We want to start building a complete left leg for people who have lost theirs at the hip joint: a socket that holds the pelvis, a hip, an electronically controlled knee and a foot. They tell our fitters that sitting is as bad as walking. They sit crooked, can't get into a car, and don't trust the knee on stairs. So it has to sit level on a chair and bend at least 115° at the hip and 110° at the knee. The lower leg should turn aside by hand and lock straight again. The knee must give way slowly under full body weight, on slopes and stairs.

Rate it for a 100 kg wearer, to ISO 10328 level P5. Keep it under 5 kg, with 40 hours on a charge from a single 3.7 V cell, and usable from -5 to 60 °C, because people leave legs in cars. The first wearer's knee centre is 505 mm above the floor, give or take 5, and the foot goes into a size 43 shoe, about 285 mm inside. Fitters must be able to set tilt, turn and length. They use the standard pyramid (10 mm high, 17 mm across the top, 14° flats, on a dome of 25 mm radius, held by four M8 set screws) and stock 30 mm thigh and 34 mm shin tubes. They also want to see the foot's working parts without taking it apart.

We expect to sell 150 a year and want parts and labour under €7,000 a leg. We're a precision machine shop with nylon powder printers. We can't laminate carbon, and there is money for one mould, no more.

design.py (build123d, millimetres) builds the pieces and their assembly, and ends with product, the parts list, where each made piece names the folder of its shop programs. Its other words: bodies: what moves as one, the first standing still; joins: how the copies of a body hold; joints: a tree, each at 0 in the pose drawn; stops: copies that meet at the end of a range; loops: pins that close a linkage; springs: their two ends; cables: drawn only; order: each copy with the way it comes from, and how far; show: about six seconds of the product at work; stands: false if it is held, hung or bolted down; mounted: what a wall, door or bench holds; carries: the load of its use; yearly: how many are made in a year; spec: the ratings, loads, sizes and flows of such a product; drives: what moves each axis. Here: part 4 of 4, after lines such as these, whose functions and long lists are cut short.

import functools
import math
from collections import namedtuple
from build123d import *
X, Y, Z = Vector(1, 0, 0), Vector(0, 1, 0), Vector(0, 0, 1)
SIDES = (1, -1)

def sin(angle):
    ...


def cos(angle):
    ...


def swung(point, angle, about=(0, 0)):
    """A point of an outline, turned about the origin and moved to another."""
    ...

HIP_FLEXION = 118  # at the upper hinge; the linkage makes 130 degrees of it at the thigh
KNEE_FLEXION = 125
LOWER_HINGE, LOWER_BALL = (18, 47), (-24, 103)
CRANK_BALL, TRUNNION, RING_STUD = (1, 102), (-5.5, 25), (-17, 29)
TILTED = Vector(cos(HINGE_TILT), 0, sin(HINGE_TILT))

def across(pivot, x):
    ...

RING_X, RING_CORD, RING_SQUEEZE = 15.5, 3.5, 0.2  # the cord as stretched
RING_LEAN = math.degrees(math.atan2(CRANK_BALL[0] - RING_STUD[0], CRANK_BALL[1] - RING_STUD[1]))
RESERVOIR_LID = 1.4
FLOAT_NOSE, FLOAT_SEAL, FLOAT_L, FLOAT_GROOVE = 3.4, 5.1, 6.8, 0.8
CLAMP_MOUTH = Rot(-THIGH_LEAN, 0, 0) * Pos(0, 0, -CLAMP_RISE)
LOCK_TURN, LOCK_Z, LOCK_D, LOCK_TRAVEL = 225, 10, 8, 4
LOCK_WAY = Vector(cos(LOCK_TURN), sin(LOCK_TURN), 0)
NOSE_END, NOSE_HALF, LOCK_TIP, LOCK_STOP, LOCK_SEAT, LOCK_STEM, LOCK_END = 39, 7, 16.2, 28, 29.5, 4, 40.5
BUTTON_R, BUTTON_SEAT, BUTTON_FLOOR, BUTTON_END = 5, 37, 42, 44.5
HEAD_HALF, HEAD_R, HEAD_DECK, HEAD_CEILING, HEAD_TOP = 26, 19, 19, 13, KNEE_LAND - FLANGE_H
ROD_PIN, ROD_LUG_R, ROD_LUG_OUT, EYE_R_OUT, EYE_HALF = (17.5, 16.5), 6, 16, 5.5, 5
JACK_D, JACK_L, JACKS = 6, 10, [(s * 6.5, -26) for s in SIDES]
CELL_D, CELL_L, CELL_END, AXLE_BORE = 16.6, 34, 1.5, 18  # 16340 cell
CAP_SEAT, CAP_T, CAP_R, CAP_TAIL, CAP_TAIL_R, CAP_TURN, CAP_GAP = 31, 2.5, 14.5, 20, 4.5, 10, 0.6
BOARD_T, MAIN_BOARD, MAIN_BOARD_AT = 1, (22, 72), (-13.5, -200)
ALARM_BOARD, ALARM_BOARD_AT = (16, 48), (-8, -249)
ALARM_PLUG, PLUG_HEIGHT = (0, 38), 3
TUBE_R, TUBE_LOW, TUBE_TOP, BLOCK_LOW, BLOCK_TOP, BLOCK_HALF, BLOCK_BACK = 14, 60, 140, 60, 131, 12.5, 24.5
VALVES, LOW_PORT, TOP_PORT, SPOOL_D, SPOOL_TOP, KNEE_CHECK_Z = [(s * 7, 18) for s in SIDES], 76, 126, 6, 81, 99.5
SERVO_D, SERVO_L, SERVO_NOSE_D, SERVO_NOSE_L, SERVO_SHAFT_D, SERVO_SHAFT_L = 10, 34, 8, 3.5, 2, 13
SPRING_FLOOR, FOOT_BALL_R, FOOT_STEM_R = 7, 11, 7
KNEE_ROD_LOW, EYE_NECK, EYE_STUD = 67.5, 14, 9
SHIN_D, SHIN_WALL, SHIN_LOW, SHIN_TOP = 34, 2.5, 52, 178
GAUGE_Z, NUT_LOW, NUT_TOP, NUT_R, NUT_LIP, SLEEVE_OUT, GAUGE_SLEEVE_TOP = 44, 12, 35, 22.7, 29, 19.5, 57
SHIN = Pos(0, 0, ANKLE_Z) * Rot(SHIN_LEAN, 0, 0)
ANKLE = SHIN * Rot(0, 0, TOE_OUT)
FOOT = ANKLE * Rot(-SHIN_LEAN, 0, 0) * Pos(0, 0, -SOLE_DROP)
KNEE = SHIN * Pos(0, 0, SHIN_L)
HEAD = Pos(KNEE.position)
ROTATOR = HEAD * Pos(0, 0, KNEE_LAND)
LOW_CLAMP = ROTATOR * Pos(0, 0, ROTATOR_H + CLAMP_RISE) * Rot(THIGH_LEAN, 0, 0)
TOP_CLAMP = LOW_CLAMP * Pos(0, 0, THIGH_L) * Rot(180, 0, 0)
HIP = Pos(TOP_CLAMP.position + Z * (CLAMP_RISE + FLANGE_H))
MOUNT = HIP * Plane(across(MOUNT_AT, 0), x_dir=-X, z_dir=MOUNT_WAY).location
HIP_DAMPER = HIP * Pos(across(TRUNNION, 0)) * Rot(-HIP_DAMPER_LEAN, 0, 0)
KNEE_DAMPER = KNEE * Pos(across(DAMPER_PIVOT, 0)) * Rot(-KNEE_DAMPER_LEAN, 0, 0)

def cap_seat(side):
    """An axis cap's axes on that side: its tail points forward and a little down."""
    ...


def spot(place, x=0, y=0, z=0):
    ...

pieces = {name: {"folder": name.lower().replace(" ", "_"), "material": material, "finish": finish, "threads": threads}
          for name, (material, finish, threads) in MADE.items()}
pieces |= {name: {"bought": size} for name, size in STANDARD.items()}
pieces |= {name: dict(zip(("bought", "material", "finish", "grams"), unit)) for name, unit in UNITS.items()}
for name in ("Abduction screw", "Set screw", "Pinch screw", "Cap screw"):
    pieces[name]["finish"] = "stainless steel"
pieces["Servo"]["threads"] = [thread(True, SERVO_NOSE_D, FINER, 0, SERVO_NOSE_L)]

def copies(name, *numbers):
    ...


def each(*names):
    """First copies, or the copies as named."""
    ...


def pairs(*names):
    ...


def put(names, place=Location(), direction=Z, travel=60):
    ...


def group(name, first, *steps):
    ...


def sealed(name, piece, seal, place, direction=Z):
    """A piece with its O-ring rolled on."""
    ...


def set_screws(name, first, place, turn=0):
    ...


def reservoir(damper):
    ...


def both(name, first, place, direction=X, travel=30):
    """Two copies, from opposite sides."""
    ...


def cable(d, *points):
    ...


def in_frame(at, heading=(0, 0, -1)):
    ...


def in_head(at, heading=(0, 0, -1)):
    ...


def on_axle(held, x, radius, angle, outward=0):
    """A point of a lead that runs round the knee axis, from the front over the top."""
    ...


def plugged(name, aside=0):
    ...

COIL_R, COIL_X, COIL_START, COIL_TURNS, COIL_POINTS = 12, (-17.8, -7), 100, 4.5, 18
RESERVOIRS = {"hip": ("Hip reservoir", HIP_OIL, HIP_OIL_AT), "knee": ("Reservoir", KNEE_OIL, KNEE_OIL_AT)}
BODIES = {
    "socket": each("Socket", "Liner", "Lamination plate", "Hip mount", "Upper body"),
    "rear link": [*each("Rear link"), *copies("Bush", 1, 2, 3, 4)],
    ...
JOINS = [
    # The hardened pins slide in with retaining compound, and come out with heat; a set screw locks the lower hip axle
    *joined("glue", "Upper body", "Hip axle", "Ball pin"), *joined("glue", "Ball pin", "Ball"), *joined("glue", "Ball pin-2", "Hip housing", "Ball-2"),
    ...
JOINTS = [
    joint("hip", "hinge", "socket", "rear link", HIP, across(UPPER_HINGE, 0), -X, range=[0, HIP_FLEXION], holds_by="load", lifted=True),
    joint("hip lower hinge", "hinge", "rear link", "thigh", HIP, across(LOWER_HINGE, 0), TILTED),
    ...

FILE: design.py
ORDER = [  # each damper is closed under oil
    *(sealed(f"{damper} reservoir", f"{name} piston", f"{name} seal", place) for damper, (name, _, place) in RESERVOIRS.items()),
    sealed("hip sleeve", "Hip sleeve", "Stem seal", HIP_DAMPER, -Z),
    group("hip gland", "Hip gland", put("Hip gland seal", HIP_DAMPER, -Z, 10), put("Hip rod seal", HIP_DAMPER, Z, 10),
          put("Buffer", HIP_DAMPER, -Z, 10)),
    group("hip rod", "Hip rod", put(["Ball race-3", "Ball-3"], HIP, X, 15), put("@hip gland", HIP_DAMPER, -Z, 30),
          put("Hip piston", HIP_DAMPER, -Z, 15)),
    *(sealed(f"throttle {k}", f"Throttle-{k}", f"Throttle seal-{k}", HIP_DAMPER, Y) for k in (1, 2)),
    group("hip damper", "Hip cylinder", put(copies("Check valve", 1, 2, 3), HIP_DAMPER, Z, 30), put(copies("Oil plug", 1, 2, 3), HIP_DAMPER, Z, 10),
          put("Check valve-4", HIP_DAMPER, -Y, 30), put(copies("Oil plug", 4, 5, 14), HIP_DAMPER, -Y, 10),
          put("Oil plug-6", HIP_DAMPER, X, 10), *(put(f"@throttle {k}", HIP_DAMPER, -Y, 20) for k in (1, 2)), put("@hip sleeve", HIP_DAMPER, Z, 60),
          *reservoir("hip"), put("@hip rod", HIP_DAMPER, Z, 30)),
    group("front link", "Front link", put(["Ball race", "Ball"], HIP, X, 15), put(["Ball race-2", "Ball-2"], HIP, X, 15),
          *both("Spacer", 1, HIP, X, 10), *both("Spacer", 3, HIP, X, 10)),
    group("rear link", "Rear link", *both("Bush", 1, HIP, -X, 9), *both("Bush", 3, HIP, -TILTED, 9)),
    group("upper body", "Upper body", put("Pyramid", MOUNT, Z, 15)),
    group("hip", "Hip housing", put("Pyramid-2", HIP, -Z, 15),
          {"put": ["@hip damper"], "turn": {"at": spot(HIP, 0, -7, 58), "axis": [-1, 0, 0], "angle": 23},
           "path": [[0, -12, -1.5], [0, -110 * sin(28), -110 * cos(28)]]},
          *both("Trunnion", 1, HIP),
          put("@front link", HIP, Z, 30), put("Ball pin-2", HIP, X, 35),
          put(copies("Spring ring", 1, 2), HIP, Vector(0, sin(RING_LEAN), cos(RING_LEAN)), 90),
          put("Crank pin", HIP, X, 45), *both("Ring spool", 1, HIP, X, 15), *both("Ring stud", 1, HIP), put("@rear link", HIP, Y, 40),
          put("Hip axle-2", HIP, TILTED, 65), put("Axle lock screw", HIP, Y, 10),
          put("Hip cover", HIP, -Y, 40), put("Badge", HIP, -Y, 10)),
    group("thigh", "Thigh tube", *(step for k, place in ((1, LOW_CLAMP), (2, TOP_CLAMP)) for step in (
        put(f"Clamp collar-{k}", place, -Z, 35), put(f"Angled clamp-{k}", place, -Z, 35), put(f"Pinch screw-{k}", place, X, 25)))),
    group("rotator", "Rotator body", put("Rotator cover", ROTATOR, -Z, 30),
          {"put": ["Lock pin-1"], "path": [list(LOCK_WAY * -(LOCK_TIP + LOCK_END) / 2), [0, 0, 20]]}, put("Lock spring", ROTATOR, LOCK_WAY, 15),
          put("Button", ROTATOR, LOCK_WAY, 15), put("Rotor", ROTATOR, Z, 15), put("Rotator ring", ROTATOR, Z, 25)),
    *(group(f"seal bush {k}", f"Seal bush-{k}", put(f"Valve seal-{k}", KNEE_DAMPER, Z, 5), put(f"Shaft seal-{k}", KNEE_DAMPER, -Z, 5)) for k in (1, 2)),
    *(group(f"valve {k}", f"Valve spool-{k}", put(f"Thrust washer-{k}", KNEE_DAMPER, -Z, 5), put(f"@seal bush {k}", KNEE_DAMPER, -Z, 5),
            put([f"Servo-{k}", f"Servo shaft-{k}"], KNEE_DAMPER, -Z, 15), put(f"Spool screw-{k}", KNEE_DAMPER, Y, 10)) for k in (1, 2)),
    group("knee gland", "Knee gland", put("Bore seal", KNEE_DAMPER, -Z, 10), put("Knee rod seal", KNEE_DAMPER, Z, 15)),
    group("damper foot", "Damper foot", put("Bore seal-2", KNEE_DAMPER, Z, 10), put("Knee rod seal-2", KNEE_DAMPER, Z, 15),
          *both("Bush", 5, KNEE, X, 10)),
    group("knee rod", "Knee rod", put("Knee piston", KNEE_DAMPER, Z, 70), put("Piston pin", KNEE, X, 25), put("Bore seal-3", KNEE_DAMPER, -Z, 65)),
    group("rod eye", "Rod eye", put("Eye bush", KNEE, X, 12)),
    group("knee damper", "Knee cylinder", put(pairs("Knee check valve"), KNEE_DAMPER, -Z, 45), put(copies("Oil plug", 7, 8), KNEE_DAMPER, Z, 15),
          put(copies("Oil plug", *range(9, 14)), KNEE_DAMPER, Y, 10), *reservoir("knee"),
          *(put(f"@valve {k}", KNEE_DAMPER, -Z, 30) for k in (1, 2)), put("@damper foot", KNEE_DAMPER, -Z, 20),
          put("Assist spring", KNEE_DAMPER, Z, 135),
          put("@knee rod", KNEE_DAMPER, Z, 90), put("@knee gland", KNEE_DAMPER, Z, 55), put("@rod eye", KNEE_DAMPER, Z, 15)),
    group("knee head", "Knee head", put("Ring magnet", HEAD, X, 25), put("Knee axle", HEAD, X, 60),
          *(put([f"Bearing outer ring-{k}", f"Bearing inner ring-{k}"], HEAD, X * s, 12) for k, s in zip((1, 2), SIDES)),
          put("Angle sensor", KNEE, Vector(0, -cos(30), -sin(30)), 25), put("Cell", HEAD, X, 50), *both("Cell cup", 1, HEAD),
          put(copies("Jack", 1, 2), HEAD, Z, 15), put("Knee cap", HEAD, Z, 10),
          put(copies("Jack cap", 1, 2), HEAD, Z, 10), put("Pyramid-3", HEAD, Z, 15), put("@knee damper", KNEE_DAMPER, -Z, 30),
          put("Rod pin", HEAD, X, 40)),
    group("alarm", "Alarm board", put("Vibrator", KNEE, -Y, 10)),
    *(group(f"axis cap {k}", f"Axis cap-{k}", put(f"Key pin-{k}", KNEE * cap_seat(s), X, 8)) for k, s in zip((1, 2), SIDES)),
    group("boards", "Board carrier", put("Main board", KNEE, Z, 80), put("@alarm", KNEE, Y, 10)),
    group("chassis", "Knee chassis", *both("Ear bush", 1, KNEE, X, 10), put(copies("Bumper", 1, 2), HEAD, Z, 15)),
    group("knee", "Knee frame", *both("Cap insert", 1, KNEE, X, 10), put("@chassis", KNEE, Z, 250), put("Knee clamp", KNEE, -Z, 60),
          put("@boards", KNEE, Z, 280), put("@knee head", KNEE, Z, 220),
          *(put(f"@axis cap {k}", KNEE, X * s, 20) for k, s in zip((1, 2), SIDES)),
          *both("Cap screw", 1, KNEE, X, 12), put("Pivot pin", KNEE, X, 55),
          *both("Pivot cup", 1, KNEE, X, 12), *both("Sunk screw", 1, KNEE, X, 16)),
    group("sensor tube", "Ankle receiver", *both("Strain gauge", 1, SHIN, -Y, 10), put("Shin tube", SHIN, Z, 45), put("Gauge sleeve", SHIN, Z, 160),
          put("Ring nut", SHIN, Z, 170)),
    group("base spring", "Base spring", put("Heel pad", ANKLE, Z, 15)),
    group("foot", "C spring", put("Control ring", ANKLE, X, 40), put("Ring screw", ANKLE, -Z, 20), put("@base spring", ANKLE, -Z, 15),
          put(copies("Toe screw", 1, 2), ANKLE, -Z, 15),
          put("Foot shell", FOOT, -Y, 240), put("Foot adapter", ANKLE, Z, 30), put("Foot screw", ANKLE, Z, 35), put("Pyramid-4", ANKLE, Z, 15),
          put("Foot cap", FOOT, Z, 100)),
    {"put": ["Socket-1"]}, put("Lamination plate", MOUNT, Z, 30), put("Liner", HIP, -X, 160), put("Hip mount", MOUNT, -Z, 20),
    put("Mount screw", MOUNT, -Z, 30), put("Abduction screw", MOUNT, -Z, 30),
    put("@upper body", MOUNT, -Z, 20), *set_screws("Set screw", 1, MOUNT, 45), put("@hip", HIP, -Z, 40), put("Ball pin", HIP, -X, 35),
    put("Hip axle", HIP, X, 60),
    put("@thigh", HIP, -Z, 20), *set_screws("Set screw", 5, TOP_CLAMP * CLAMP_MOUTH),
    put("@rotator", HIP, -Z, 20), *set_screws("Set screw", 9, LOW_CLAMP * CLAMP_MOUTH),
    put("@knee", HIP, -Z, 20), *set_screws("Set screw", 13, ROTATOR),
    put("@sensor tube", SHIN, -Z, 60), put(copies("Pinch screw", 3, 4), SHIN, X, 25),
    put("@foot", SHIN, -Z, 20), *set_screws("Short set screw", 1, ANKLE),
]

# Rails: the cell gives 3.7 V, 1 A at most, to the main board's J1; the charge socket feeds 5 V, 0.2 A to its charger through J3, which also
# carries the programming socket's two lines. A 3 V regulator (0.05 A) supplies both processors, the angle sensor (J2) and the gauges (J6).
# Two bridges on the 3.7 V rail drive the valve servos (J4, J5; 0.25 A each at stall); their encoders get 3 V only while a valve moves.
# J7 leads 3.7 V and two signals to the alarm board, which switches the beeper and the vibrator (0.06 A each). There is no stop button.
CABLES = [
    cable(2, in_frame((0, *swung((-CELL_D / 2, 0), CAP_TURN)), (0, -cos(CAP_TURN), -sin(CAP_TURN))), in_frame((1, -17, -8)),
          in_frame((3, -17, -45)), in_frame((10, -12, -105)), in_frame((10, -6.5, -131)), plugged("cell")),
    cable(1.5, in_frame((5.5, -11.7, -6.8), (0, -0.9, -0.4)), in_frame((5.5, -14.5, -14)), in_frame((-2, -14, -50)), in_frame((-10, -12, -105)),
          in_frame((-10, -6.5, -131)), plugged("angle")),
    # The charging socket is linked to the programming socket, and one lead of four cores serves both. It lies round the axle like a clock
    # spring, bonded in the hub's way at one end and to the axle at the other, and its turns open as the knee bends
    cable(1.5, *(in_head((x, y, HEAD_DECK - JACK_L), (0, 0, -s)) for (x, y), s in zip(JACKS, SIDES))),
    cable(1.5, in_head((*JACKS[1], HEAD_DECK - JACK_L)), in_head((JACKS[1][0], -25.5, -1)), in_head((JACKS[1][0], -20.3, -6.5), (0, 1, 0)),
          on_axle(in_head, -6.8, 15, 187, 0.2), on_axle(in_head, -11.8, 14.9, 162, 1.2), on_axle(in_head, -16.8, 13.8, 137, 0.4),
          *(on_axle(in_head if k < COIL_POINTS / 2 else in_frame, COIL_X[0] + (COIL_X[1] - COIL_X[0]) * k / COIL_POINTS, COIL_R,
                    COIL_START - 360 * COIL_TURNS * k / COIL_POINTS) for k in range(COIL_POINTS + 1)),
          in_frame((-6.5, -10, -14), (0, -1, -0.7)), in_frame((-5.5, -16.5, -35)), in_frame((-2, -16.5, -95)), in_frame((0, -10.5, -126), (0, 0.3, -1)),
          in_frame((0, -6, -139)), plugged("jacks")),
    *(cable(2, ("knee cylinder", KNEE_DAMPER, (x, y, BLOCK_LOW - SERVO_L), (0, 0, -1)), in_frame((x * 1.6, 12, -168), (0, -1, -0.3)),
            in_frame((x * 1.2, -2, -172.5), (0, -1, -0.3)), plugged(name))
      for name, (x, y) in zip(("flexion", "extension"), VALVES)),
    *(cable(1.2, ("shin", SHIN, (0, s * SHIN_D / 2, GAUGE_Z + 5), (0, -s, 0)), ("shin", SHIN, (4, s * 3 + 3, GAUGE_Z + 20), (0, 0, 1)),
            in_frame((5, 1, -215), (0, 0, 1)), plugged("gauges")) for s in SIDES),
    *(cable(1.2, in_frame((s, ALARM_BOARD_AT[0] + BOARD_T + PLUG_HEIGHT, ALARM_BOARD_AT[1] + ALARM_PLUG[1]), (0, 1, 0)),
            in_frame((s - 5, 2, -204), (0, 0, 1)), plugged("alarm", s)) for s in SIDES),
]

product = {
    "name": "Modular hip disarticulation prosthesis",
    "yearly": 150,
    "pieces": pieces,
    "bodies": BODIES,
    "joins": JOINS,
    "joints": JOINTS,
    "loops": [{"between": ["front link", "thigh"], "type": "ball", "at": spot(HIP, *across(LOWER_BALL, 0))},
              {"between": ["hip rod", "front link"], "type": "ball", "at": spot(HIP, *across(CRANK_BALL, 0))},
              {"between": ["knee rod", "knee head"], "at": spot(HEAD, *across(ROD_PIN, 0)), "axis": [1, 0, 0]}],
    "stops": [{"joint": name, "at": at, "between": each(*meet)} for name, at, *meet in (
        ("hip", 0, "Hip piston", "Buffer"), ("hip", HIP_FLEXION, "Front link", "Upper body"),
        ("knee", 0, "Knee head", "Bumper"), ("knee", KNEE_FLEXION, "Knee head", "Knee chassis"),
        ("rotator lock", 0, "Lock pin", "Rotator cover"), ("rotator lock", LOCK_TRAVEL, "Button", "Rotator cover"),
        *(stop for damper, (name, oil, _) in RESERVOIRS.items() for stop in (
            (f"{damper} reservoir", -oil.fill, f"{name} piston", f"{damper.title()} cylinder"),
            (f"{damper} reservoir", oil.travel, f"{name} piston", f"{name} cap"))))],
    "springs": [*({"copy": f"Spring ring-{k}", "from": ["thigh", spot(HIP, *across(RING_STUD, s * RING_X))],
                   "to": ["front link", spot(HIP, *across(CRANK_BALL, s * RING_X))]} for k, s in zip((1, 2), SIDES)),
                *({"copy": f"{name} spring-1", "from": [f"{damper} cylinder", spot(place, z=-RESERVOIR_LID)],
                   "to": [f"{damper} reservoir", spot(place, z=oil.low + FLOAT_L)]} for damper, (name, oil, place) in RESERVOIRS.items()),
                {"copy": "Lock spring-1", "from": ["knee head", spot(ROTATOR, *(LOCK_WAY * LOCK_SEAT + Z * LOCK_Z))],
                 "to": ["lock pin", spot(ROTATOR, *(LOCK_WAY * BUTTON_SEAT + Z * LOCK_Z))]},
                {"copy": "Assist spring-1", "from": ["knee cylinder", spot(KNEE_DAMPER, z=SPRING_FLOOR)],
                 "to": ["knee rod", spot(KNEE_DAMPER, z=KNEE_ROD_LOW)]}],
    "drives": [{"joint": name, "by": [f"Servo-{k}", f"Servo shaft-{k}"], "rated": 0.02, "peak": 0.04, "speed": 600}
               for k, name in enumerate(("flexion valve", "extension valve"), 1)],
    "cables": CABLES,
    "order": ORDER,
    "show": [{"move": dict(zip(("hip", "hip reservoir", "knee", "flexion valve", "extension valve", "rotator lock", "rotator"), pose)),
              "seconds": seconds} for *pose, seconds in (
                  (30, 3.1, 60, 35, 0, 0, 0, 0.7), (38, 3.6, 0, 52, 35, 0, 0, 0.6), (0, 0, 0, 52, 0, 0, 0, 0.9), (90, 4.9, 90, 48, 0, 0, 0, 1.4),
                  (90, 4.9, 90, 48, 0, LOCK_TRAVEL, 0, 0.3), (90, 4.9, 90, 48, 0, LOCK_TRAVEL, 80, 0.8), (90, 4.9, 90, 48, 0, LOCK_TRAVEL, 0, 0.8),
                  (90, 4.9, 90, 48, 0, 0, 0, 0.3), (0, 0, 0, 0, 0, 0, 0, 1.2))],
    "stands": False,
    "mounted": ["Socket-1"],  # the wearer's pelvis holds it
    "carries": [{"on": ["Base spring-1"], "newtons": 1000, "way": [0, 0, 1]}],  # a wearer of 100 kg, through the sole
    "spec": {"grams": 4900,
             "size": [None, None, 1090], "volts": 3.7, "run_hours": 40,
             "loads": [{"in": "Knee cylinder-1", "bar": 150}, {"in": "Hip cylinder-1", "bar": 130}]},
}
